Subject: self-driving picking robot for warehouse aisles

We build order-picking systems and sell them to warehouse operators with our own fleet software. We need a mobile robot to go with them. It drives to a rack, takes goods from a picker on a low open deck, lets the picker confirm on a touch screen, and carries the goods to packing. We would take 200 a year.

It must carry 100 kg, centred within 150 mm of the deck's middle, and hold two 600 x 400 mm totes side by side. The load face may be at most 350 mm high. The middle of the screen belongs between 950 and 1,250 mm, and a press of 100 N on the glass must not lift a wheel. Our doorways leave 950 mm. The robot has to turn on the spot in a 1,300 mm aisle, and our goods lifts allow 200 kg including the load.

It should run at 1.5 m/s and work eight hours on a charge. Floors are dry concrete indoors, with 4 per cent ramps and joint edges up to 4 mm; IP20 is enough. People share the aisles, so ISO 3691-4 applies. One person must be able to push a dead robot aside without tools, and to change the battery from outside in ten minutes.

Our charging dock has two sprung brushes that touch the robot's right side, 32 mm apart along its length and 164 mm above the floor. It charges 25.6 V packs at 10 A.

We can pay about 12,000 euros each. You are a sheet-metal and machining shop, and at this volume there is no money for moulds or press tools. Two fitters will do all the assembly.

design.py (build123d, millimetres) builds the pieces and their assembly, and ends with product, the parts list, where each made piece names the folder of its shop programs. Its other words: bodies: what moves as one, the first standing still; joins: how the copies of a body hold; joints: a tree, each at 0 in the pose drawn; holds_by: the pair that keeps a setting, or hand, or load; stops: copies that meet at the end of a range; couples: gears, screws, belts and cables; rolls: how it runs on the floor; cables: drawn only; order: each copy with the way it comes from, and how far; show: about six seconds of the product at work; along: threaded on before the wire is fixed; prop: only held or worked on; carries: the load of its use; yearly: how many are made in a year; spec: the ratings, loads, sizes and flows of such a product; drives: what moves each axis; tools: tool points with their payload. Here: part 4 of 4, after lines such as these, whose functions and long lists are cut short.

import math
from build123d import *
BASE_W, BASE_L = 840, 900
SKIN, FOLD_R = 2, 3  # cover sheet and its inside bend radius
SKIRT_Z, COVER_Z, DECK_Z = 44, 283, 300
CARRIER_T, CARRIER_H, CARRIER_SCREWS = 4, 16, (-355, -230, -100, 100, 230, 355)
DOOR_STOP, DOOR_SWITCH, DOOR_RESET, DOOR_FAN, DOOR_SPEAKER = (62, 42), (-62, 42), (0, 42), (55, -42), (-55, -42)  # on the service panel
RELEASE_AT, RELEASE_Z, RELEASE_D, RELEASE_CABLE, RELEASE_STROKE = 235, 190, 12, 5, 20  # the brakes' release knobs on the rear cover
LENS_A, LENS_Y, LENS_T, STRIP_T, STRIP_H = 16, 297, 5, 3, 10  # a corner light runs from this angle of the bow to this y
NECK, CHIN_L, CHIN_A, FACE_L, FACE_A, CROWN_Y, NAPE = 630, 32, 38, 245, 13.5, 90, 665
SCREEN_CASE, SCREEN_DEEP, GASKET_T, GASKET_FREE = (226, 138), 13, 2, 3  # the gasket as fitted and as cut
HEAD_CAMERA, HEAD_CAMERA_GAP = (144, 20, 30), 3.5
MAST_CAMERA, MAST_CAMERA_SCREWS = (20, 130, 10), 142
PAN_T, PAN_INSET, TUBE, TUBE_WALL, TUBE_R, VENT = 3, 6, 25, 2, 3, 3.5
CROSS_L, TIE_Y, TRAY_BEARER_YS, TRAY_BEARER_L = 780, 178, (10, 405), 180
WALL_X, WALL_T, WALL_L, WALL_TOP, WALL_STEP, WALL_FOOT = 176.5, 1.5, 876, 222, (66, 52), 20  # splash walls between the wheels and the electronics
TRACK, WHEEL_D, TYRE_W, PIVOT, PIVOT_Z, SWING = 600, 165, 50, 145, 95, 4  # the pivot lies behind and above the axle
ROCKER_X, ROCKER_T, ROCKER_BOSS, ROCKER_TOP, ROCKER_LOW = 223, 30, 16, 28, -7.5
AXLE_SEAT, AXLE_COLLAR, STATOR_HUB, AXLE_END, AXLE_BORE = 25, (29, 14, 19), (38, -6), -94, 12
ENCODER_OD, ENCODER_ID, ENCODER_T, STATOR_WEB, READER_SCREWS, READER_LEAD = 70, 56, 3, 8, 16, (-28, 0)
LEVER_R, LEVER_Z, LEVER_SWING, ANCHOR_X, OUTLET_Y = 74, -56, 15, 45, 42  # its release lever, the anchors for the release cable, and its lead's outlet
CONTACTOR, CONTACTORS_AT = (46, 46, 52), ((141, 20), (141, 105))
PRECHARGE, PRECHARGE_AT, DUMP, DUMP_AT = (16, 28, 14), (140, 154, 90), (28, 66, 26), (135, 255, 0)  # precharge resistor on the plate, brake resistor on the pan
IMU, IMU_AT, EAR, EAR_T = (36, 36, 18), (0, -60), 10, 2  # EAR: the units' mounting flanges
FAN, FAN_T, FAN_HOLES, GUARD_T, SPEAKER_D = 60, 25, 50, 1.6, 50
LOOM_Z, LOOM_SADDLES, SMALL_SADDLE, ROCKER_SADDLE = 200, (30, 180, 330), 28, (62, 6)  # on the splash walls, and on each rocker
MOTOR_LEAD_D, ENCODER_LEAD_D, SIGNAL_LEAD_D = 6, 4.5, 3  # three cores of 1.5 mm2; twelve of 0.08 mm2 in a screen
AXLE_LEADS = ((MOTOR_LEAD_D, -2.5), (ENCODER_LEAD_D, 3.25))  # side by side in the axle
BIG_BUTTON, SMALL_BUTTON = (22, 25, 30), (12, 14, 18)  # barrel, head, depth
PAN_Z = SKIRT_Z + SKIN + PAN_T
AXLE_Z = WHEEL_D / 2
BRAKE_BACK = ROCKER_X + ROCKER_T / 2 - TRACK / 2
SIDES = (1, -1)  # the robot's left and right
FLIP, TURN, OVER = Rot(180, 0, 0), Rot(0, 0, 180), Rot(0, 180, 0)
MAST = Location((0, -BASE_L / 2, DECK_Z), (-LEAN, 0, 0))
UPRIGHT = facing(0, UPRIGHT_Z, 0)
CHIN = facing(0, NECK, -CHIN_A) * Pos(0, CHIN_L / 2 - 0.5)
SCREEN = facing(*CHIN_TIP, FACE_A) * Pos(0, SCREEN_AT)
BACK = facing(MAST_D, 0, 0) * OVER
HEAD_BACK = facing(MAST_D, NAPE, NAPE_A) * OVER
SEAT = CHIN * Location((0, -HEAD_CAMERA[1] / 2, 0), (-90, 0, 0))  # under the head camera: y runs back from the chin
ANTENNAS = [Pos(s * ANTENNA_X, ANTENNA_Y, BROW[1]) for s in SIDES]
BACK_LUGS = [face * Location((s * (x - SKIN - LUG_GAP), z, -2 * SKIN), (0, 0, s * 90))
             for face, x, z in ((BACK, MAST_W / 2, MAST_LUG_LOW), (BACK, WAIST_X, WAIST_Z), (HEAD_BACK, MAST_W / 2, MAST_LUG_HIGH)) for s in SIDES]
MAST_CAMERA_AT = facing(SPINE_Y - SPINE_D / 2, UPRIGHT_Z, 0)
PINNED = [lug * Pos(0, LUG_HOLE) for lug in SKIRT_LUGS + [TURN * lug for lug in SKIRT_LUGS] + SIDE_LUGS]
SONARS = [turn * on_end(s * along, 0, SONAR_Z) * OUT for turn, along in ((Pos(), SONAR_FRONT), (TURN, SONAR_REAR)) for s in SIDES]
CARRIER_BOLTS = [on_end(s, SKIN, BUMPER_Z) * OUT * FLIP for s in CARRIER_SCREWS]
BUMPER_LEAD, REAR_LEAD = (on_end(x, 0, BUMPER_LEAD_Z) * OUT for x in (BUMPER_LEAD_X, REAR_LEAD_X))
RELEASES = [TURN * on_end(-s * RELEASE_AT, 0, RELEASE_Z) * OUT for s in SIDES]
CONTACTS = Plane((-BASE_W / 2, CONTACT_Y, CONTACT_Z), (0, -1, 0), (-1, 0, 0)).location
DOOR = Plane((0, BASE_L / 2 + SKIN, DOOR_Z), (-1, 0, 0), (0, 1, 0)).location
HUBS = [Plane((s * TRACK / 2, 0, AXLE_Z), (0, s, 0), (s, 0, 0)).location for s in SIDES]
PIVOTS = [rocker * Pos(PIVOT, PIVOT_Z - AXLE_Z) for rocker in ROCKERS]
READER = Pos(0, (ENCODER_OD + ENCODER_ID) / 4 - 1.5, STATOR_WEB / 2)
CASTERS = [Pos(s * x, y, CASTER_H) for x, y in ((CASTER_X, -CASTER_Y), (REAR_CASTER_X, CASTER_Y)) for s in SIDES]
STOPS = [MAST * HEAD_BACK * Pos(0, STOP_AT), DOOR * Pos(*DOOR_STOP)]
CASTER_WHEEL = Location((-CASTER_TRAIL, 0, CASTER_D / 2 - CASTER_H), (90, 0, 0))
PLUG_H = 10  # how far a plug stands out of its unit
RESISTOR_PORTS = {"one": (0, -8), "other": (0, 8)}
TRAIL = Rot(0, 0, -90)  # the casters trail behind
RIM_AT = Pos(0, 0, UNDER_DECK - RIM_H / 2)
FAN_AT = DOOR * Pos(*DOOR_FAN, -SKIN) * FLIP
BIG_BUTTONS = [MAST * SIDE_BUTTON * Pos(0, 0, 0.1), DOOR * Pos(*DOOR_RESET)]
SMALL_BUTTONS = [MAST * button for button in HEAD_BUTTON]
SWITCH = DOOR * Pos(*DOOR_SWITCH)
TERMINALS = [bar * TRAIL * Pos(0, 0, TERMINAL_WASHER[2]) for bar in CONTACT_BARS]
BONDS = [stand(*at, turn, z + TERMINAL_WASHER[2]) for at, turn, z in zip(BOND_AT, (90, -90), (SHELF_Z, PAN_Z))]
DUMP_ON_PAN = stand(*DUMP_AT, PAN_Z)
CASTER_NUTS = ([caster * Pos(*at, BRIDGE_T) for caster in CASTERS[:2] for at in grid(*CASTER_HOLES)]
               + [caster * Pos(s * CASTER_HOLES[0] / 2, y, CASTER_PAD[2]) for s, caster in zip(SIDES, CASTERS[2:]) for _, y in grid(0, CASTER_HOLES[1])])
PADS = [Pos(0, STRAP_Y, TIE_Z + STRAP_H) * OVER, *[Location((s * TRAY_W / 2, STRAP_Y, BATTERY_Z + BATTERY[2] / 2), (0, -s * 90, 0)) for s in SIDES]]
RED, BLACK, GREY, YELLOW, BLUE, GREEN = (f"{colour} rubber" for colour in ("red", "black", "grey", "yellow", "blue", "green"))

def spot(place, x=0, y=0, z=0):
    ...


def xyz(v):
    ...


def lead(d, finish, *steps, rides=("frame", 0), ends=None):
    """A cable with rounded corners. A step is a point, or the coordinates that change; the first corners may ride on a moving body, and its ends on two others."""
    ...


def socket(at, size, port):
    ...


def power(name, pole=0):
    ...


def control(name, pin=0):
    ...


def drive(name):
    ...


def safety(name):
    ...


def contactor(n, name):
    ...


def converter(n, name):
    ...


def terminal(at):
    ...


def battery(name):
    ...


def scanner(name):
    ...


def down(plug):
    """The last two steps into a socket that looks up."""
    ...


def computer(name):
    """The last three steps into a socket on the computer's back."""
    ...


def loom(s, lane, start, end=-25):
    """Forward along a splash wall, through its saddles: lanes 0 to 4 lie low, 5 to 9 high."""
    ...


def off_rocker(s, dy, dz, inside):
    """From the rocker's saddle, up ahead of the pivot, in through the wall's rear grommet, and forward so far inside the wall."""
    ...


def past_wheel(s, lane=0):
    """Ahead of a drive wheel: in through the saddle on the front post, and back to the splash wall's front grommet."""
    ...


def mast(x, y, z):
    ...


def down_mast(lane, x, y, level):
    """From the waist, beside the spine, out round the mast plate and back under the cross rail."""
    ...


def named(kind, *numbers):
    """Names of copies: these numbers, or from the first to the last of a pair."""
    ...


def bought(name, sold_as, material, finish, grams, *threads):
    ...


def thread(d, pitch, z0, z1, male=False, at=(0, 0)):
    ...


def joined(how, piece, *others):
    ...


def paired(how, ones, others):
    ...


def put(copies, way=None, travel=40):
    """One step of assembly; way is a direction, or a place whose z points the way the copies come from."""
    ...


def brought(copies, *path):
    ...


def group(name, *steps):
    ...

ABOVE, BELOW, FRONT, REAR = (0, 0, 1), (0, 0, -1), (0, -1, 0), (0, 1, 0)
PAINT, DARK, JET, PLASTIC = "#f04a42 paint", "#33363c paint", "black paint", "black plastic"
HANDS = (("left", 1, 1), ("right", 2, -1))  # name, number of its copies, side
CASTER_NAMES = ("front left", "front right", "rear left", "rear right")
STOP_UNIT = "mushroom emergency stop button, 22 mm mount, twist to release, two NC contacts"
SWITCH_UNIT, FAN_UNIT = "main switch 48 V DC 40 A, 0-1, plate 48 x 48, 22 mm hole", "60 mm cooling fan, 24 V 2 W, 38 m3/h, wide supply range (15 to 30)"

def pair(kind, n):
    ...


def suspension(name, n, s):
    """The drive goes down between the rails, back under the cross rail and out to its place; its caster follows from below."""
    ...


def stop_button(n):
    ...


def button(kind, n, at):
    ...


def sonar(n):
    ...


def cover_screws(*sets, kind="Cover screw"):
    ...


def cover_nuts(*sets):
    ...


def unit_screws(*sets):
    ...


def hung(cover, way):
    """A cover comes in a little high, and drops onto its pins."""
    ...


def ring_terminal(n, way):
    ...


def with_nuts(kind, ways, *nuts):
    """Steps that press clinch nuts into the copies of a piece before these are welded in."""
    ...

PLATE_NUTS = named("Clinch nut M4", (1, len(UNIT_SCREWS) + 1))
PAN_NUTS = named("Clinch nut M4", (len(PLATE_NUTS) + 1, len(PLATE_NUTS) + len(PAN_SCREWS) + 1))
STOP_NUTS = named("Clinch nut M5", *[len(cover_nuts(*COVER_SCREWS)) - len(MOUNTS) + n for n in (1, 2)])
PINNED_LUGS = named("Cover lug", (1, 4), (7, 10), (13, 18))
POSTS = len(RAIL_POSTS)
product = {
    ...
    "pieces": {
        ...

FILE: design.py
        **bought("Stop button", STOP_UNIT, "PA6", PLASTIC, 14, thread(22, 1.5, -13, -0.5, True)), **bought("Stop button head", STOP_UNIT, "PA6", "red plastic", 14),
        **bought("Stop button nut", STOP_UNIT, "PA6", "grey plastic", 4, thread(22, 1.5, 0, -6)), **bought("Stop button contacts", STOP_UNIT, "PA6", "grey plastic", 28),
        **bought("Bumper safety edge", "rubber safety edge 22 x 16, two-wire with 8k2 end resistor", "rubber EPDM", "black rubber", 240),
        **bought("Rear safety edge", "foam safety bumper 30 x 85 with a polyurethane skin, cut to contour, two-wire with 8k2 end resistor, trips within 8, stroke 50", "foam", "black rubber", 350),
        **bought("Sonar sleeve", "rubber sleeve for a 14 mm ultrasonic transducer, 17 mm hole", "silicone", "black rubber", 2),
        **bought("Ultrasonic sensor", "ultrasonic range sensor, two transducers, 5 V 0.1 W", "ABS", PLASTIC, 14),
        **bought("Main switch knob", SWITCH_UNIT, "PA6", PLASTIC, 25, thread(22, 1.5, -13, -0.5, True)), **bought("Main switch nut", SWITCH_UNIT, "PA6", "grey plastic", 4, thread(22, 1.5, 0, -6)),
        **bought("Main switch", SWITCH_UNIT, "PA6", "grey plastic", 110),
        **bought("Fan", FAN_UNIT, "PBT-GF30", PLASTIC, 38), **bought("Fan rotor", FAN_UNIT, "PBT-GF30", "dark grey plastic", 26),
        **bought("Speaker", "speaker 50 mm, 16 ohm 2 W, with adhesive gasket", "steel and ferrite", "black paint", 38),
        **bought("LED strip", "side-view flexible LED strip, 5 V 2 W, self-adhesive", "silicone", "white plastic", 7),
        **{name: {"bought": "carton of goods", "material": "card", "finish": "white paint", "grams": 1500, "prop": True} for name in ("Lower carton", "Upper carton")},
    },
    # The electronics plate floats on rubber, and counts as frame
    "bodies": {
        "frame": ["Pan-1"],
        **{f"{name} rocker": [*(f"{kind}-{n}" for kind in ("Rocker", "Axle cap", "Caster pad", "Rocker saddle", "Axle", "Stator key", "Motor stator", "Encoder reader", "Brake body", "Axle cable bush")),
                              *(copy for kind in ("Pivot bush", "Rocker screw", "Brake screw", "Wheel bearing inner ring") for copy in pair(kind, n)), *named("Small screw", 7 + 2 * n, 8 + 2 * n),
                              f"Caster plate-{2 + n}", *named("Caster screw", (4 * n + 5, 4 * n + 8)), *pair("Caster nut", 4 + n)] for name, n, _ in HANDS},
        **{f"{name} {part.lower()}": [f"{part}-{n}"] for name, n, _ in HANDS for part in ("Brake lever", "Brake release knob")},
        **{f"{name} wheel": [*(f"{kind}-{n}" for kind in ("Wheel rim", "Tyre", "Outer wheel cover", "Inner wheel cover", "Motor rotor", "Wave washer", "Shaft seal", "Encoder ring", "Brake disc")),
                             *pair("Wheel bearing outer ring", n), *named("Wheel screw", (12 * n - 11, 12 * n))] for name, n, _ in HANDS},
        **{f"{name} {part}": [f"Caster {kind}-{n}"] for n, name in enumerate(CASTER_NAMES, 1) for part, kind in (("fork", "fork"), ("caster wheel", "wheel"))},
    },
    "joins": [
        # frame
        *joined("weld", "Pan-1", named("Floor tie", 1, 2), named("Tray bearer", 1, 2), named("Middle post", (1, 6)), named("Caster bridge", 1, 2), named("Mast post", 1, 2), named("Pivot cheek", (1, 4))),
        *paired("weld", named("Middle post", (1, 4)), named("Floor tie", 1, 1, 2, 2)), *paired("weld", named("Middle post", (1, 6)), named("Long rail", 1, 2, 1, 2) + named("Cross rail", 2, 2)),
        *paired("weld", named("Caster post", 1, 2), named("Caster bridge", 1, 2)), *joined("weld", "Cross rail-1", named("Caster post", 1, 2)),
        *paired("weld", named("Long rail", 1, 2, 1, 2), named("Cross rail", 1, 1, 2, 2)), *paired("weld", named("Corner plate", (1, 4)), named("Cross rail", 1, 1, 2, 2)),
        *joined("weld", "Floor tie-2", named("Pivot cheek", (1, 4))),
        *joined("weld", "Mast plate-1", named("Mast post", 1, 2), "Cross rail-1"), *joined("weld", "Battery tray-1", "Floor tie-2", named("Tray bearer", 1, 2), "Battery strap-1"),
        *paired("weld", named("Skirt stay", 1, 2), named("Caster post", 1, 2)), *paired("press", cover_nuts("stays"), named("Skirt stay", 1, 2)),
        *joined("press", "Pan-1", cover_nuts("walls"), PAN_NUTS, named("Cover pin", (1, len(PINNED)))), *paired("press", cover_nuts("front", "rear high", "side high"), 2 * named("Corner plate", (1, 4))),
        # crimp: a rivet nut's neck folds behind the tube's wall; the fold isn't drawn
        *paired("crimp", named("Rivet nut", (1, 12)), [*named("Cross rail", 1, 1), *named("Long rail", 1, 2, 1, 2), *named("Cross rail", 2, 2), *named("Floor tie", 1, 1, 2, 2)]),
        *joined("press", "Mast plate-1", named("Dowel", 1, 2)), *joined("press", "Battery tray-1", STOP_NUTS),
        *paired("glue", named("Wire saddle", (1, 15)), [*4 * ["Spine-1"], *2 * ["Cross rail-1"], *named("Splash wall", 1, 1, 1, 2, 2, 2), *named("Middle post", 1, 2), "Right side cover-1"]),
        *joined("glue", "Battery strap-1", named("Battery pad", (1, 3))),
        *joined("press", "Electronics plate-1", PLATE_NUTS, named("Standoff", (1, 8))), *paired("snap", named("Wall grommet", (1, 4)), named("Splash wall", 1, 1, 2, 2)),
        # wheels
        *[join for _, n, _ in HANDS for join in (
            *joined("press", f"Rocker-{n}", pair("Pivot bush", n)), *joined("press", f"Axle-{n}", f"Motor stator-{n}", f"Axle cable bush-{n}", pair("Wheel bearing inner ring", n)), *joined("snap", f"Pivot pin-{n}", pair("Circlip", n)),
            [f"Rocker saddle-{n}", f"Rocker-{n}", "glue"], [f"Motor rotor-{n}", f"Wheel rim-{n}", "glue"], [f"Tyre-{n}", f"Wheel rim-{n}", "glue"], [f"Encoder ring-{n}", f"Outer wheel cover-{n}", "glue"],
            *joined("press", f"Inner wheel cover-{n}", f"Shaft seal-{n}", f"Wheel bearing outer ring-{2 * n}"), [f"Wheel bearing outer ring-{2 * n - 1}", f"Outer wheel cover-{n}", "glue"])],
        # mast and covers
        *joined("weld", "Spine-1", "Mast foot-1", "Camera seat-1"), *joined("crimp", "Spine-1", named("Spine rivet nut", 1, 2)),
        *joined("weld", "Front panel-1", "Left mast side-1", "Right mast side-1", "Slot plate-2", named("Cover lug", 5, 6)),
        *joined("weld", "Left mast side-1", "Head plate-1", "Mast brace-1", named("Mast lug", 2, 4, 6)), *joined("weld", "Right mast side-1", "Head plate-1", "Mast brace-1", named("Mast lug", 1, 3, 5)),
        *joined("press", "Mast brace-1", cover_nuts("brace")), *paired("press", cover_nuts("mast"), named("Mast lug", (1, 6))), *joined("glue", "Front panel-1", "Upright window-1", "Level window-1", "Screen gasket-1"),
        *joined("weld", "Front skirt-1", "Slot plate-1", named("Cover lug", (1, 4))), *joined("weld", "Slot plate-1", named("Slot wall", 1, 2)), ["Bumper safety edge-1", "Bumper carrier-1", "glue"],
        ["Rear safety edge-1", "Rear bumper carrier-1", "glue"], *paired("press", named("Bumper cable bush", 1, 2), ["Bumper carrier-1", "Rear bumper carrier-1"]),
        *joined("weld", "Left side cover-1", named("Cover lug", (13, 15))), *joined("weld", "Right side cover-1", named("Cover lug", (16, 18))), *paired("snap", named("Lug grommet", (1, len(PINNED))), PINNED_LUGS),
        *paired("snap", named("Sonar sleeve", (1, 8)), 4 * ["Front skirt-1"] + 4 * ["Rear cover-1"]), *paired("press", named("Ultrasonic sensor", 1, 1, 2, 2, 3, 3, 4, 4), named("Sonar sleeve", (1, 8))),
        *joined("press", "Right side cover-1", named("Clinch stud", 1, 2)), *joined("weld", "Rear cover-1", named("Cover lug", (7, 12)), "Rear stay-1"), *joined("press", "Rear cover-1", cover_nuts("door")),
        ["Speaker-1", "Service panel-1", "glue"],
        # deck
        *joined("weld", "Deck-1", named("Deck bearer", (1, 4)), "Rear rim-1", named("Front rim", 1, 2)), *joined("glue", "Deck-1", named("Corner lens", 1, 2)),
        *paired("glue", named("Deck sleeve", (1, 8)), named("Deck bearer", 1, 1, 2, 2, 3, 3, 4, 4)), *paired("glue", named("LED strip", 1, 2), named("Corner lens", 1, 2)), *joined("weld", "Rail-1", named("Rail post", (1, POSTS))),
        ["Lower carton-1", "Deck-1", "rests"], ["Upper carton-1", "Lower carton-1", "rests"],
    ],
    "joints": [
        *[joint for (name, n, s), pivot, hub in zip(HANDS, PIVOTS, HUBS) for joint in (
            {"name": f"{name} rocker", "type": "hinge", "on": "frame", "moves": f"{name} rocker", "at": xyz(pivot.position), "axis": [1, 0, 0], "range": [-SWING, SWING]},
            {"name": f"{name} wheel", "type": "hinge", "on": f"{name} rocker", "moves": f"{name} wheel", "at": xyz(hub.position), "axis": [1, 0, 0]})],
        *[joint for (name, n, s), hub, knob in zip(HANDS, HUBS, RELEASES) for joint in (
            {"name": f"{name} brake release", "type": "slide", "on": "frame", "moves": f"{name} brake release knob", "at": xyz(knob.position), "axis": xyz(spot(knob, z=1) - knob.position), "range": [0, RELEASE_STROKE],
             "holds_by": [f"Brake release knob-{n}", f"Brake release mount-{n}"]},
            {"name": f"{name} brake lever", "type": "hinge", "on": f"{name} rocker", "moves": f"{name} brake lever", "at": xyz(spot(hub, z=LEVER_Z)), "axis": [-1, 0, 0], "range": [0, LEVER_SWING]})],
        *[joint for name, caster, carrier in zip(CASTER_NAMES, CASTERS, ("frame", "frame", "left rocker", "right rocker")) for joint in (
            {"name": f"{name} swivel", "type": "hinge", "on": carrier, "moves": f"{name} fork", "at": xyz(caster.position), "axis": [0, 0, 1]},
            {"name": f"{name} caster wheel", "type": "hinge", "on": f"{name} fork", "moves": f"{name} caster wheel", "at": xyz((caster * TRAIL * CASTER_WHEEL).position), "axis": [1, 0, 0]})],
    ],
    "stops": [{"joint": f"{name} rocker", "at": at, "between": [f"Rocker-{n}", f"Buffer-{n + k}"]} for name, n, _ in HANDS for at, k in ((SWING, 0), (-SWING, 2))],
    # Pulled with about 30 N and turned to lock, a knob holds its brake open with no power; the laden robot is then pushed with about 35 N.
    "couples": [{"follows": f"{name} brake lever", "drive": f"{name} brake release", "ratio": LEVER_SWING / RELEASE_STROKE, "cable": True} for name, n, _ in HANDS],
    "rolls": {"along": [0, -1, 0], "wheels": [*([f"{name} wheel", f"Tyre-{n}"] for name, n, _ in HANDS), *([f"{name} caster wheel", f"Caster wheel-{n}"] for n, name in enumerate(CASTER_NAMES, 1))]},
    "drives": [{"joint": f"{name} wheel", "by": [f"Motor stator-{n}", f"Motor rotor-{n}"], "rated": 6.5, "peak": 16, "speed": 1044, "brake": True} for name, n, _ in HANDS],  # direct drive, 1.5 m/s
    "tools": [{"on": "Deck-1", "at": [0, 0, DECK_Z], "payload_kg": 100}],
    "carries": [{"on": ["Deck-1"], "newtons": 1000}],
    # Rails
    #   25.6 V, 35 A peak: battery (its own 40 A fuse) - main switch - power board.
    #   Charge, 10 A: side contacts - fuse and blocking diodes on the power board - the pack's own charge port. It charges with the main switch at 0, and the dock then feeds nothing else.
    #   25.6 V drive, 12 A rated and 30 A peak, 30 A fuse: power board - contactor 2 - contactor 1 - servo drive, on 4 mm2 wires. Contactor 2 closes first, and fills the drive's
    #     capacitors through the precharge resistor (1.2 A); contactor 1 bridges that 0.3 s later. Above 30.5 V the drive's chopper puts braking power into the brake resistor (620 W peak).
    #   25.6 V, under 1 A each, fused on the power board: the drive's logic (2 A), which keeps encoders and CAN alive through every stop, and the fan (1 A).
    #   24 V, 3 A, from its converter: laser scanner, safety controller and, through that, the contactor coils.
    #   12 V, 6 A, from its converter: computer and touch screen. The cameras take 5 V, 0.5 A each, from the computer's USB.
    #   5 V, 5 A, from its converter: controller board, and through it sonars, corner lights, inertial sensor and speaker.
    #   Earth: electronics plate - its lead - pan - the front casters' masked seats and antistatic treads - floor.
    # Drivers and inputs
    #   Each hub motor: one channel of the servo drive, 20 A peak, which ramps starts at 1 m/s2. Its Hall sensors and ring encoder: a screened lead beside that one through the hollow axle.
    #   Each brake: an output of the servo drive, 1 A to open and half the voltage to hold. Its four-core lead also brings the release switch: no drive while a knob is pulled.
    #   Safety controller: two stop buttons, two safety edges, scanner, both contactors' mirror contacts, reset buttons on the head and the service panel,
    #     and both wheels' encoder and Hall signals, looped through the drive. It tells the computer its state by Ethernet.
    #   By speed and steering it picks the scanner's field, 0.3 m beyond the bumper at 0.3 m/s to 2.5 m at 1.5 m/s: the spring brakes alone stop the laden robot within it, downhill too.
    #     It limits reversing to 0.3 m/s, from which the robot stops within the rear edge's stroke, and turns on the spot to 60 degrees a second.
    #   On any trip the motors brake (390 N: laden, 0.53 m from 1.5 m/s); at rest, or at once if the speed doesn't fall, the enable drops and the brakes close.
    #     After the scanner it starts again by itself. A stop button or an edge also opens both contactors, within 0.8 s, and needs a reset; a welded contactor bars that.
    #   Scanner data, both cameras, screen, antennas and controller board (by a USB-serial lead): computer. Drive and battery: CAN from the controller board.
    #   Four sonars, two lights, two buttons, inertial sensor and speaker: their plugs on the controller board.
    #   Plugs there are alike only where their pins are: sonars JST XH 4, CAN XH 3, buttons XH 5, inertial sensor PH 4, computer PH 3, lights and speaker PH 2, 5 V inlet VH 3.
    #     None fits the power board's 25.6 V outlets, which are XH 2 and VH 2.
    # Leads that run together are tied into a loom every 150 and at each saddle; the ties aren't drawn
    # A lead to a board is drawn down to the board's face, without its plug
    # The leads to service panel, covers and deck are cut 300 longer than drawn, so that these can be laid aside
    #   The spare length is coiled and tied in the frame's last saddle: for charge and light leads that is on a front post, clear of the wheels.
    "cables": [
        # battery, charging and drive supply
        lead(4.5, RED, battery("plus"), {"y": 310}, {"x": 50}, spot(SWITCH, 12, 0, -59)),
        lead(4.5, RED, spot(SWITCH, -12, 0, -59), {"y": 362}, *loom(-1, 2, 362), *down(power("battery", 1))),
        lead(4.5, BLACK, battery("minus"), {"y": 280}, *loom(-1, 0, 280), *down(power("battery", -1))),
        lead(6, BLACK, battery("charge"), {"y": 292}, *loom(-1, 1, 292), *down(power("pack"))),
        *[lead(4, colour, terminal(at), {"z": LOOM_Z - 3}, {"x": 3 * pole - 386, "y": terminal(at).Y - 17}, *past_wheel(-1, 3 * pole), {"x": power("charge", pole).X}, {"y": power("charge", pole).Y, "z": 150}, power("charge", pole))
          for at, colour, pole in zip(TERMINALS, (RED, BLACK), SIDES)],
        lead(4.5, RED, power("drive", 1), {"z": 200}, {"x": 20, "y": -30}, {"x": 114}, {"y": 50, "z": 178}, *down(contactor(1, "in"))),
        lead(4.5, RED, contactor(1, "out"), {"z": 176}, *down(contactor(0, "in"))),
        lead(4.5, RED, contactor(0, "out"), {"z": 182}, *down(drive("plus"))),
        lead(4.5, BLACK, power("drive", -1), {"z": 194}, {"x": -26, "y": -63}, {"x": 50}, *down(drive("minus"))),
        lead(2.5, RED, socket(PRECHARGE_AT, PRECHARGE, RESISTOR_PORTS["one"]), {"z": 172}, *down(contactor(1, "out"))),
        lead(2.5, RED, socket(PRECHARGE_AT, PRECHARGE, RESISTOR_PORTS["other"]), {"z": 171}, {"x": 114, "y": 120}, {"y": 35}, *down(contactor(0, "out"))),
        *[lead(3, colour, spot(DUMP_ON_PAN, *port, DUMP[2] + PLUG_H), {"z": LOOM_Z - 13}, *loom(1, lane, 220), *down(drive("resistor"))) for port, colour, lane in zip(RESISTOR_PORTS.values(), (RED, BLACK), (1, 0))],
        lead(3.5, GREEN, terminal(BONDS[0]), {"y": 212}, {"y": 255, "z": terminal(BONDS[1]).Z}, terminal(BONDS[1])),
        # converters and small loads
        lead(5, BLACK, power("12 V"), {"z": 160}, *down(converter(0, "in"))),
        lead(5, BLACK, power("5 V"), {"z": 170}, {"y": -40}, {"x": -112, "y": 40}, *down(converter(1, "in"))),
        lead(4, BLACK, power("24 V"), {"z": 150}, *down(converter(2, "in"))),
        lead(5, BLACK, converter(0, "out"), {"z": 174}, {"x": -164, "y": -150}, {"x": -40, "y": -190}, {"x": 94, "y": -205}, *computer("power")),
        lead(4, BLACK, converter(1, "out"), {"z": 160}, {"x": -170, "y": 20}, {"y": -190}, *down(control("supply"))),
        lead(4, BLACK, converter(2, "second"), {"z": 188}, *down(safety("supply"))),
        lead(4, BLACK, scanner("power"), {"y": -322}, {"z": 192}, *down(converter(2, "out"))),
        lead(3, BLACK, power("logic"), {"z": 168}, {"x": -50, "y": -146}, {"x": 50}, *down(drive("logic"))),
        lead(3, BLACK, spot(FAN_AT, 0, -FAN / 2, FAN_T / 2), {"z": 168}, {"y": 380}, *loom(-1, 3, 356), *down(power("fan"))),
        # wheels
        *[cable for (name, n, s), hub, knob in zip(HANDS, HUBS, RELEASES) for cable in (
            *[lead(d, colour, spot(hub, x, -STATOR_HUB[0] / 2, -9), spot(hub, x, 0, -9), {"x": s * (WALL_X + 9)}, *rise, *off_rocker(s, *lane), *down(drive(f"{port} {n}")), rides=(f"{name} rocker", 3 + len(rise)))
              for (d, x), colour, port, rise, lane in zip(AXLE_LEADS, (BLACK, GREY), ("motor", "encoder"), ([], [{"y": 40, "z": AXLE_Z + 8}]), ((3.5, -2, 28), (-3.5, -3, 21)))],
            lead(4, BLACK, spot(hub, 0, OUTLET_Y, BRAKE_BACK - 6), {"x": s * (WALL_X + 20)}, {"y": 42, "z": AXLE_Z + 12}, *off_rocker(s, 0, 5, 19), *down(drive(f"brake {n}")), rides=(f"{name} rocker", 3)),
            lead(2, GREY, spot(hub * READER, -4.5, 0, 9), spot(hub, -16, 30, 13), spot(hub, -28, 14, 13), spot(hub, *READER_LEAD, 13), spot(hub, *READER_LEAD, -10), spot(hub, -22, -24, -10), spot(hub, -10, -24, -10), rides=(f"{name} rocker", 9)),
            lead(RELEASE_CABLE, BLACK, spot(hub, s * 6, LEVER_R, LEVER_Z), {"y": 70}, {"x": s * ROCKER_X, "y": TIE_Y}, spot(knob, z=-110), spot(knob, z=-28),
                 rides=(f"{name} rocker", 1), ends=(f"{name} brake lever", f"{name} brake release knob")))],
        # stop circuit
        lead(5, YELLOW, spot(STOPS[0], 19, 0, -23), spot(STOPS[0], 90, 0, -23), mast(-90, 34, 590), mast(-50, 34, 480), *down_mast(-50, -112, 34, 238), {"x": -96, "y": -170}, *down(safety("stop 1"))),
        lead(5, YELLOW, spot(STOPS[1], z=-46), {"y": 372}, *loom(-1, 5, 372), *down(safety("stop 2"))),
        lead(3, YELLOW, spot(SMALL_BUTTONS[1], z=-SMALL_BUTTON[2]), spot(SMALL_BUTTONS[1], z=-31), mast(-93, 16, 590), mast(-54, 16, 480), *down_mast(-54, -106, 14, 220), *down(safety("reset 1"))),
        lead(3, YELLOW, spot(BIG_BUTTONS[1], z=-BIG_BUTTON[2]), {"y": 380}, *loom(-1, 6, 380), *down(safety("reset 2"))),
        lead(SIGNAL_LEAD_D, YELLOW, spot(BUMPER_LEAD, z=CARRIER_T), {"y": -326}, {"z": 188}, {"x": 20, "y": -140}, *down(safety("bumper 1"))),
        lead(SIGNAL_LEAD_D, YELLOW, spot(TURN * REAR_LEAD, z=CARRIER_T), {"y": 420}, {"z": LOOM_Z + 13}, *loom(1, 5, 370), *down(safety("bumper 2"))),
        lead(5, YELLOW, scanner("safety"), {"y": -318}, {"z": 200}, *down(safety("scanner"))),
        lead(3, YELLOW, safety("enable"), {"z": 186}, *down(drive("enable"))),
        lead(5, YELLOW, safety("speed"), {"z": 192}, *down(drive("speed"))),
        *[lead(3, YELLOW, safety(f"{port} {n + 1}"), {"z": z}, {"x": 30, "y": -24}, {"x": 110}, {"y": CONTACTORS_AT[n][1] - 10, "z": 173}, *down(contactor(n, port)))
          for (n, port), z in zip(((0, "coil"), (0, "mirror"), (1, "coil"), (1, "mirror")), (185, 189, 193, 207))],
        # computer
        lead(7, BLACK, spot(MAST * SCREEN, 86, -SCREEN_CASE[1] / 2, -8), spot(MAST * SCREEN, 86, -90, -8), mast(86, 34, 650), mast(86, 34, 590), mast(60, 34, 480), *down_mast(60, 112, 34, 238), *computer("screen")),
        lead(4, BLACK, spot(MAST * SCREEN, 98, -SCREEN_CASE[1] / 2, -8), spot(MAST * SCREEN, 98, -90, -8), mast(98, 24, 650), mast(98, 24, 590), mast(60, 24, 480), *down_mast(60, 112, 24, 229), *down(converter(0, "second"))),
        lead(4.5, BLUE, spot(MAST * SEAT, HEAD_CAMERA[0] / 2, 18, 10), spot(MAST * SEAT, 108, 18, 10), mast(104, 16, 590), mast(58, 16, 480), *down_mast(58, 108, 15, 220), *computer("head camera")),
        lead(4.5, BLUE, spot(MAST * MAST_CAMERA_AT, MAST_CAMERA[0] / 2, -50, 6), spot(MAST * MAST_CAMERA_AT, 48, -50, 6), *down_mast(48, 99, 15, 220), *computer("mast camera")),
        *[lead(3, BLACK, spot(MAST * at, z=-12), spot(MAST * at, z=-30), mast(s * 96, 42, NAPE), mast(s * 96, 42, 590), mast(s * 52, 42, 480), *down_mast(s * 52, s * 96, 42, 248), *computer(f"antenna {n}"))
          for (_, n, s), at in zip(HANDS, ANTENNAS)],
        lead(5, BLUE, scanner("data"), {"y": -316}, {"z": 196}, *computer("scanner")),
        lead(5, BLUE, safety("status"), {"z": 192}, *computer("safety")),
        lead(4, BLUE, control("computer"), {"z": 164}, *computer("controller")),
        # controller board
        lead(4, GREY, drive("bus"), {"z": 157}, {"x": 10, "y": -146}, *down(control("bus"))),
        lead(4, GREY, battery("bus"), {"y": 285}, *loom(1, 6, 285, -40), {"x": 20, "y": -160}, *down(control("battery"))),
        *[lead(3, GREY, spot(SONARS[n - 1], z=-16), spot(SONARS[n - 1], z=-45), {"z": 156}, {"y": -305}, *down(control(f"sonar {n}"))) for n in (1, 2)],
        *[lead(3, GREY, spot(at, z=-16), spot(at, z=-45), {"z": LOOM_Z + 13}, *loom(s, 7, 370, -50), *down(control(f"sonar {n + 2}"))) for (_, n, s), at in zip(HANDS, SONARS[:1:-1])],
        *[lead(3, GREY, Vector(s * (BASE_W / 2 - LENS_T - STRIP_T), -LENS_Y - 13, RIM_AT.position.Z), {"x": s * 370}, {"y": -270}, {"z": LOOM_Z + 4}, *past_wheel(s), {"x": s * 150}, *down(control(f"light {n}")))
          for _, n, s in HANDS],
        lead(3, GREY, spot(BIG_BUTTONS[0], z=-BIG_BUTTON[2]), spot(BIG_BUTTONS[0], z=-BIG_BUTTON[2] - 12), *down_mast(-56, -112, 24, 229), *down(control("buttons", 1))),
        lead(3, GREY, spot(SMALL_BUTTONS[0], z=-SMALL_BUTTON[2]), spot(SMALL_BUTTONS[0], z=-40), mast(-84, 16, 590), mast(-47, 16, 480), *down_mast(-47, -99, 14, 220), *down(control("buttons"))),
        lead(3, GREY, Vector(-IMU[0] / 2, IMU_AT[1], PAN_Z + IMU[2] / 2), {"x": -50}, {"x": -90, "y": -22}, {"z": 150}, {"x": -79, "y": -121}, *down(control("inertial"))),
        lead(3, GREY, spot(DOOR, *DOOR_SPEAKER, -SKIN - 16), {"y": 405}, *loom(1, 8, 360, -60), *down(control("speaker"))),
    ],
    "order": [
        # the frame is welded in a jig
        put("Pan-1"), put([*cover_nuts("walls"), *PAN_NUTS, *named("Cover pin", (1, len(PINNED)))], BELOW),
        put([*named("Floor tie", 1, 2), *named("Tray bearer", 1, 2), *named("Caster bridge", 1, 2), *named("Mast post", 1, 2)], ABOVE, 80),
        put(named("Pivot cheek", (1, 4)), ABOVE, 220), put([*named("Middle post", (1, 6)), *named("Caster post", 1, 2), "Mast plate-1"], ABOVE, 250),
        group("tray", put("Battery tray-1"), put(STOP_NUTS, BELOW), put("Battery strap-1", ABOVE)), put("@tray", ABOVE, 250),
        *with_nuts("Skirt stay", 2 * [BELOW], cover_nuts("stays")), put(["@skirt stay 1", "@skirt stay 2"], FRONT, 140),
        put(named("Cross rail", 1, 2), ABOVE), put(named("Long rail", 1, 2), ABOVE),
        *with_nuts("Corner plate", 4 * [BELOW], cover_nuts("front", "rear high"), cover_nuts("side high")), put([f"@corner plate {n}" for n in (1, 2, 3, 4)], ABOVE),
        put([*named("Rivet nut", (1, 12)), *named("Dowel", 1, 2), *named("Buffer", (1, 4))], ABOVE, 240), put(named("Buffer nut", (1, 4)), BELOW),
        # running gear
        *[step for hand in HANDS for step in suspension(*hand)],
        *[put([f"Caster plate-{n}", f"Caster fork-{n}", f"Caster wheel-{n}"], BELOW, 120) for n in (1, 2, 3, 4)], put(named("Caster screw", (1, 16)), BELOW, 90), put(named("Caster nut", (1, len(CASTER_NUTS))), ABOVE),
        *[step for name, n, s in HANDS for step in (group(f"{name} wall", put(f"Splash wall-{n}"), put(pair("Wall grommet", n), (s, 0, 0))), brought(f"@{name} wall", (0, 0, TUBE + 2), (0, BASE_L, 0)))],
        put(cover_screws("walls"), ABOVE),
        # sensors and electrics
        put(["Inertial sensor-1", "Brake resistor-1"], ABOVE, 250), put(unit_screws("pan"), ABOVE, 250),
        put(named("Levelling screw", (1, 3)), BELOW, 110), brought(named("Levelling nut", (1, 3)), (0, 0, 100), (0, -140, 0)), brought(named("Levelling nut", (4, 6)), (0, 0, 30), (0, -140, 0)),
        group("scanner", put("Scanner plate-1"), put("Laser scanner-1", ABOVE), put(unit_screws("scanner"), BELOW)), brought("@scanner", (0, 0, 22), (0, -140, 0)), put(named("Levelling nut", (7, 9)), ABOVE, 20),
        put(named("Rubber mount", (1, 4)), ABOVE),
        group("electronics", put("Electronics plate-1"), put([*PLATE_NUTS, *named("Standoff", (1, 8))], BELOW),
              put(["Computer-1", "Servo drive-1", "Safety controller-1", *named("Contactor", 1, 2), "Converter 12 V-1", "Converter 5 V-1", "Converter 24 V-1", "Precharge resistor-1", "Power board-1", "Controller board-1"], ABOVE),
              put([*unit_screws("plate"), *named("Small screw", (1, 8))], ABOVE)),
        put("@electronics", ABOVE, 220), put(cover_screws("mounts"), ABOVE), *ring_terminal(3, ABOVE), *ring_terminal(4, ABOVE), put(unit_screws("earth"), ABOVE),
        *[put(f"Battery pad-{n}", at, 20) for n, at in enumerate(PADS, 1)], put("Battery-1", REAR, 480), put("Battery stop-1", REAR, 220), put(named("Thumb screw", 1, 2), ABOVE),
        put(named("Wire saddle", 5, 6), BELOW, 20), put(named("Wire saddle", (7, 9)), (-1, 0, 0), 20), put(named("Wire saddle", (10, 12)), (1, 0, 0), 20),
        *[brought(f"Wire saddle-{n}", (0, -20, 0), (s * 200, 0, 0)) for n, s in zip((13, 14), SIDES)],
        # mast
        group("spine", put("Mast foot-1"), put("Spine-1", MAST), put("Camera seat-1", MAST), put(named("Spine rivet nut", 1, 2), MAST * BACK), put("Head depth camera-1", MAST * SEAT),
              put(unit_screws("camera"), MAST * SEAT * FLIP, 15), put("Mast depth camera-1", MAST * UPRIGHT), put(named("Small screw", 13, 14), MAST * UPRIGHT),
              put(named("Wire saddle", 1, 3), (1, 0, 0)), put(named("Wire saddle", 2, 4), (-1, 0, 0))),
        put("@spine", ABOVE), put(named("Foot screw", (1, 4)), ABOVE),
        # covers
        group("skirt", put("Front skirt-1"), put(["Slot plate-1", *named("Cover lug", (1, 4))], REAR, 120), put(named("Slot wall", 1, 2), ABOVE), put("Bumper carrier-1", FRONT, 80),
              *[put(named("Carrier screw", n), at) for n, at in enumerate(CARRIER_BOLTS, 1)], put("Bumper safety edge-1", FRONT, 100), put("Bumper cable bush-1", REAR), *sonar(1), *sonar(2), put(named("Lug grommet", (1, 4)), BELOW)),

        hung("@skirt", (0, -140, 0)), put(cover_screws("stays"), ABOVE),
        group("front shell", put("Front panel-1"), put(["Slot plate-2", *named("Cover lug", 5, 6)], REAR, 120), put("Left mast side-1", (1, 0, 0)), put("Right mast side-1", (-1, 0, 0)), put("Head plate-1", MAST * SCREEN * FLIP, 80),
              group("brace", put("Mast brace-1"), put(cover_nuts("brace"), MAST * UPRIGHT)), put("@brace", MAST * BACK, 80),
              *with_nuts("Mast lug", [MAST * at * FLIP for at in BACK_LUGS], cover_nuts("mast")), put([f"@mast lug {n}" for n in range(1, 7)], MAST * BACK),
              put("Upright window-1", MAST * UPRIGHT), put("Level window-1", MAST * CHIN), put("Screen gasket-1", MAST * SCREEN), put(["Touch screen-1", "Touch screen display-1"], MAST * SCREEN),
              put(unit_screws("screen"), MAST * SCREEN * FLIP), put(named("Antenna", 1, 2), MAST), put(named("Antenna nut", 1, 2), MAST * FLIP, 15),
              *button("Push button", 1, BIG_BUTTONS[0]), *button("Head button", 1, SMALL_BUTTONS[0]), *button("Head button", 2, SMALL_BUTTONS[1])),
        put("@front shell", FRONT, 200), put(cover_screws("front"), ABOVE), put(cover_screws("brace"), MAST * BACK, 60),
        group("mast back", put("Mast back-1"), *stop_button(1)), put("@mast back", REAR, 100),
        put([*cover_screws("mast")[:4], *named("Spine screw", 1, 2)], MAST * BACK), put(cover_screws("mast")[4:], MAST * HEAD_BACK),
        group("left side", put("Left side cover-1"), put(named("Cover lug", (13, 15)), (-1, 0, 0)), put(named("Lug grommet", (9, 11)), BELOW)),
        group("right side", put("Right side cover-1"), put(named("Cover lug", (16, 18)), (1, 0, 0)), put(named("Clinch stud", 1, 2), CONTACTS), put(named("Lug grommet", (12, 14)), BELOW), put("Wire saddle-15", (1, 0, 0), 20),
              group("contacts", put("Contact block-1"), put(named("Charging contact", 1, 2), CONTACTS), put(named("Contact washer", (1, 4)), CONTACTS * FLIP),
                    *ring_terminal(1, CONTACTS * FLIP), *ring_terminal(2, CONTACTS * FLIP), put(named("Contact spring washer", 1, 2), CONTACTS * FLIP), put(named("Contact screw", (1, 6)), CONTACTS * FLIP)),
              put("@contacts", CONTACTS * FLIP), put(named("Lock nut", 1, 2), CONTACTS * FLIP)),
        hung("@left side", (60, 0, 0)), hung("@right side", (-60, 0, 0)), put(cover_screws("side high"), ABOVE),
        group("rear", put("Rear cover-1"), put(cover_nuts("door"), FRONT), put([*named("Cover lug", (7, 12)), "Rear stay-1"], FRONT, 120), put("Rear bumper carrier-1", REAR, 80),
              *[put(named("Carrier screw", n), TURN * at) for n, at in enumerate(CARRIER_BOLTS, len(CARRIER_BOLTS) + 1)], put("Rear safety edge-1", REAR, 100), put("Bumper cable bush-2", TURN * REAR_LEAD * FLIP),
              *sonar(3), *sonar(4), put(named("Lug grommet", (5, 8)), BELOW),
              *[step for n, at in enumerate(RELEASES, 1) for step in (put([f"Brake release mount-{n}", f"Brake release knob-{n}"], at, 60), put(f"Brake release nut-{n}", at * FLIP, 60))]),
        hung("@rear", (0, 140, 0)), put(cover_screws("rear high"), ABOVE),
        group("service panel", put("Service panel-1"), *stop_button(2), *button("Push button", 2, BIG_BUTTONS[1]), put("Main switch knob-1", REAR), put("Main switch nut-1", FRONT), put("Main switch-1", FRONT),
              put(["Fan-1", "Fan rotor-1"], FRONT), put("Fan guard-1", FRONT), put("Speaker-1", FRONT), put(named("Fan screw", (1, 4)), REAR), put(named("Lock nut", (3, 6)), FRONT)),
        put("@service panel", REAR, 80), put(cover_screws("door"), REAR),
        # deck
        group("deck", put("Deck-1"), put([*named("Deck bearer", (1, 4)), "Rear rim-1", *named("Front rim", 1, 2)], BELOW), put(named("Deck sleeve", (1, 8)), BELOW),
              put(named("Corner lens", 1, 2), BELOW), put(named("LED strip", 1, 2), BELOW),
              group("rail", put("Rail-1"), put(named("Rail post", (1, POSTS)), BELOW)), put("@rail", ABOVE), put(named("Post screw", (1, POSTS)), BELOW)),
        brought("@deck", spot(MAST, z=30) - MAST.position, (0, 200, 0)), put(named("Deck screw", (1, 8)), ABOVE), put("Lower carton-1", ABOVE), put("Upper carton-1", ABOVE),
    ],
    "show": [
        {"light": True, "seconds": 0.3},
        {"move": {"roll": 1200}, "seconds": 2},
        {"move": {f"{name} swivel": 180 for name in CASTER_NAMES}, "seconds": 1},
        {"move": {"roll": 700}, "seconds": 2.5},
    ],
    "spec": {"size": [None, BASE_W, None], "grams": 80000, "volts": 25.6, "watts": 110, "run_hours": 8, "ip": 20},
}
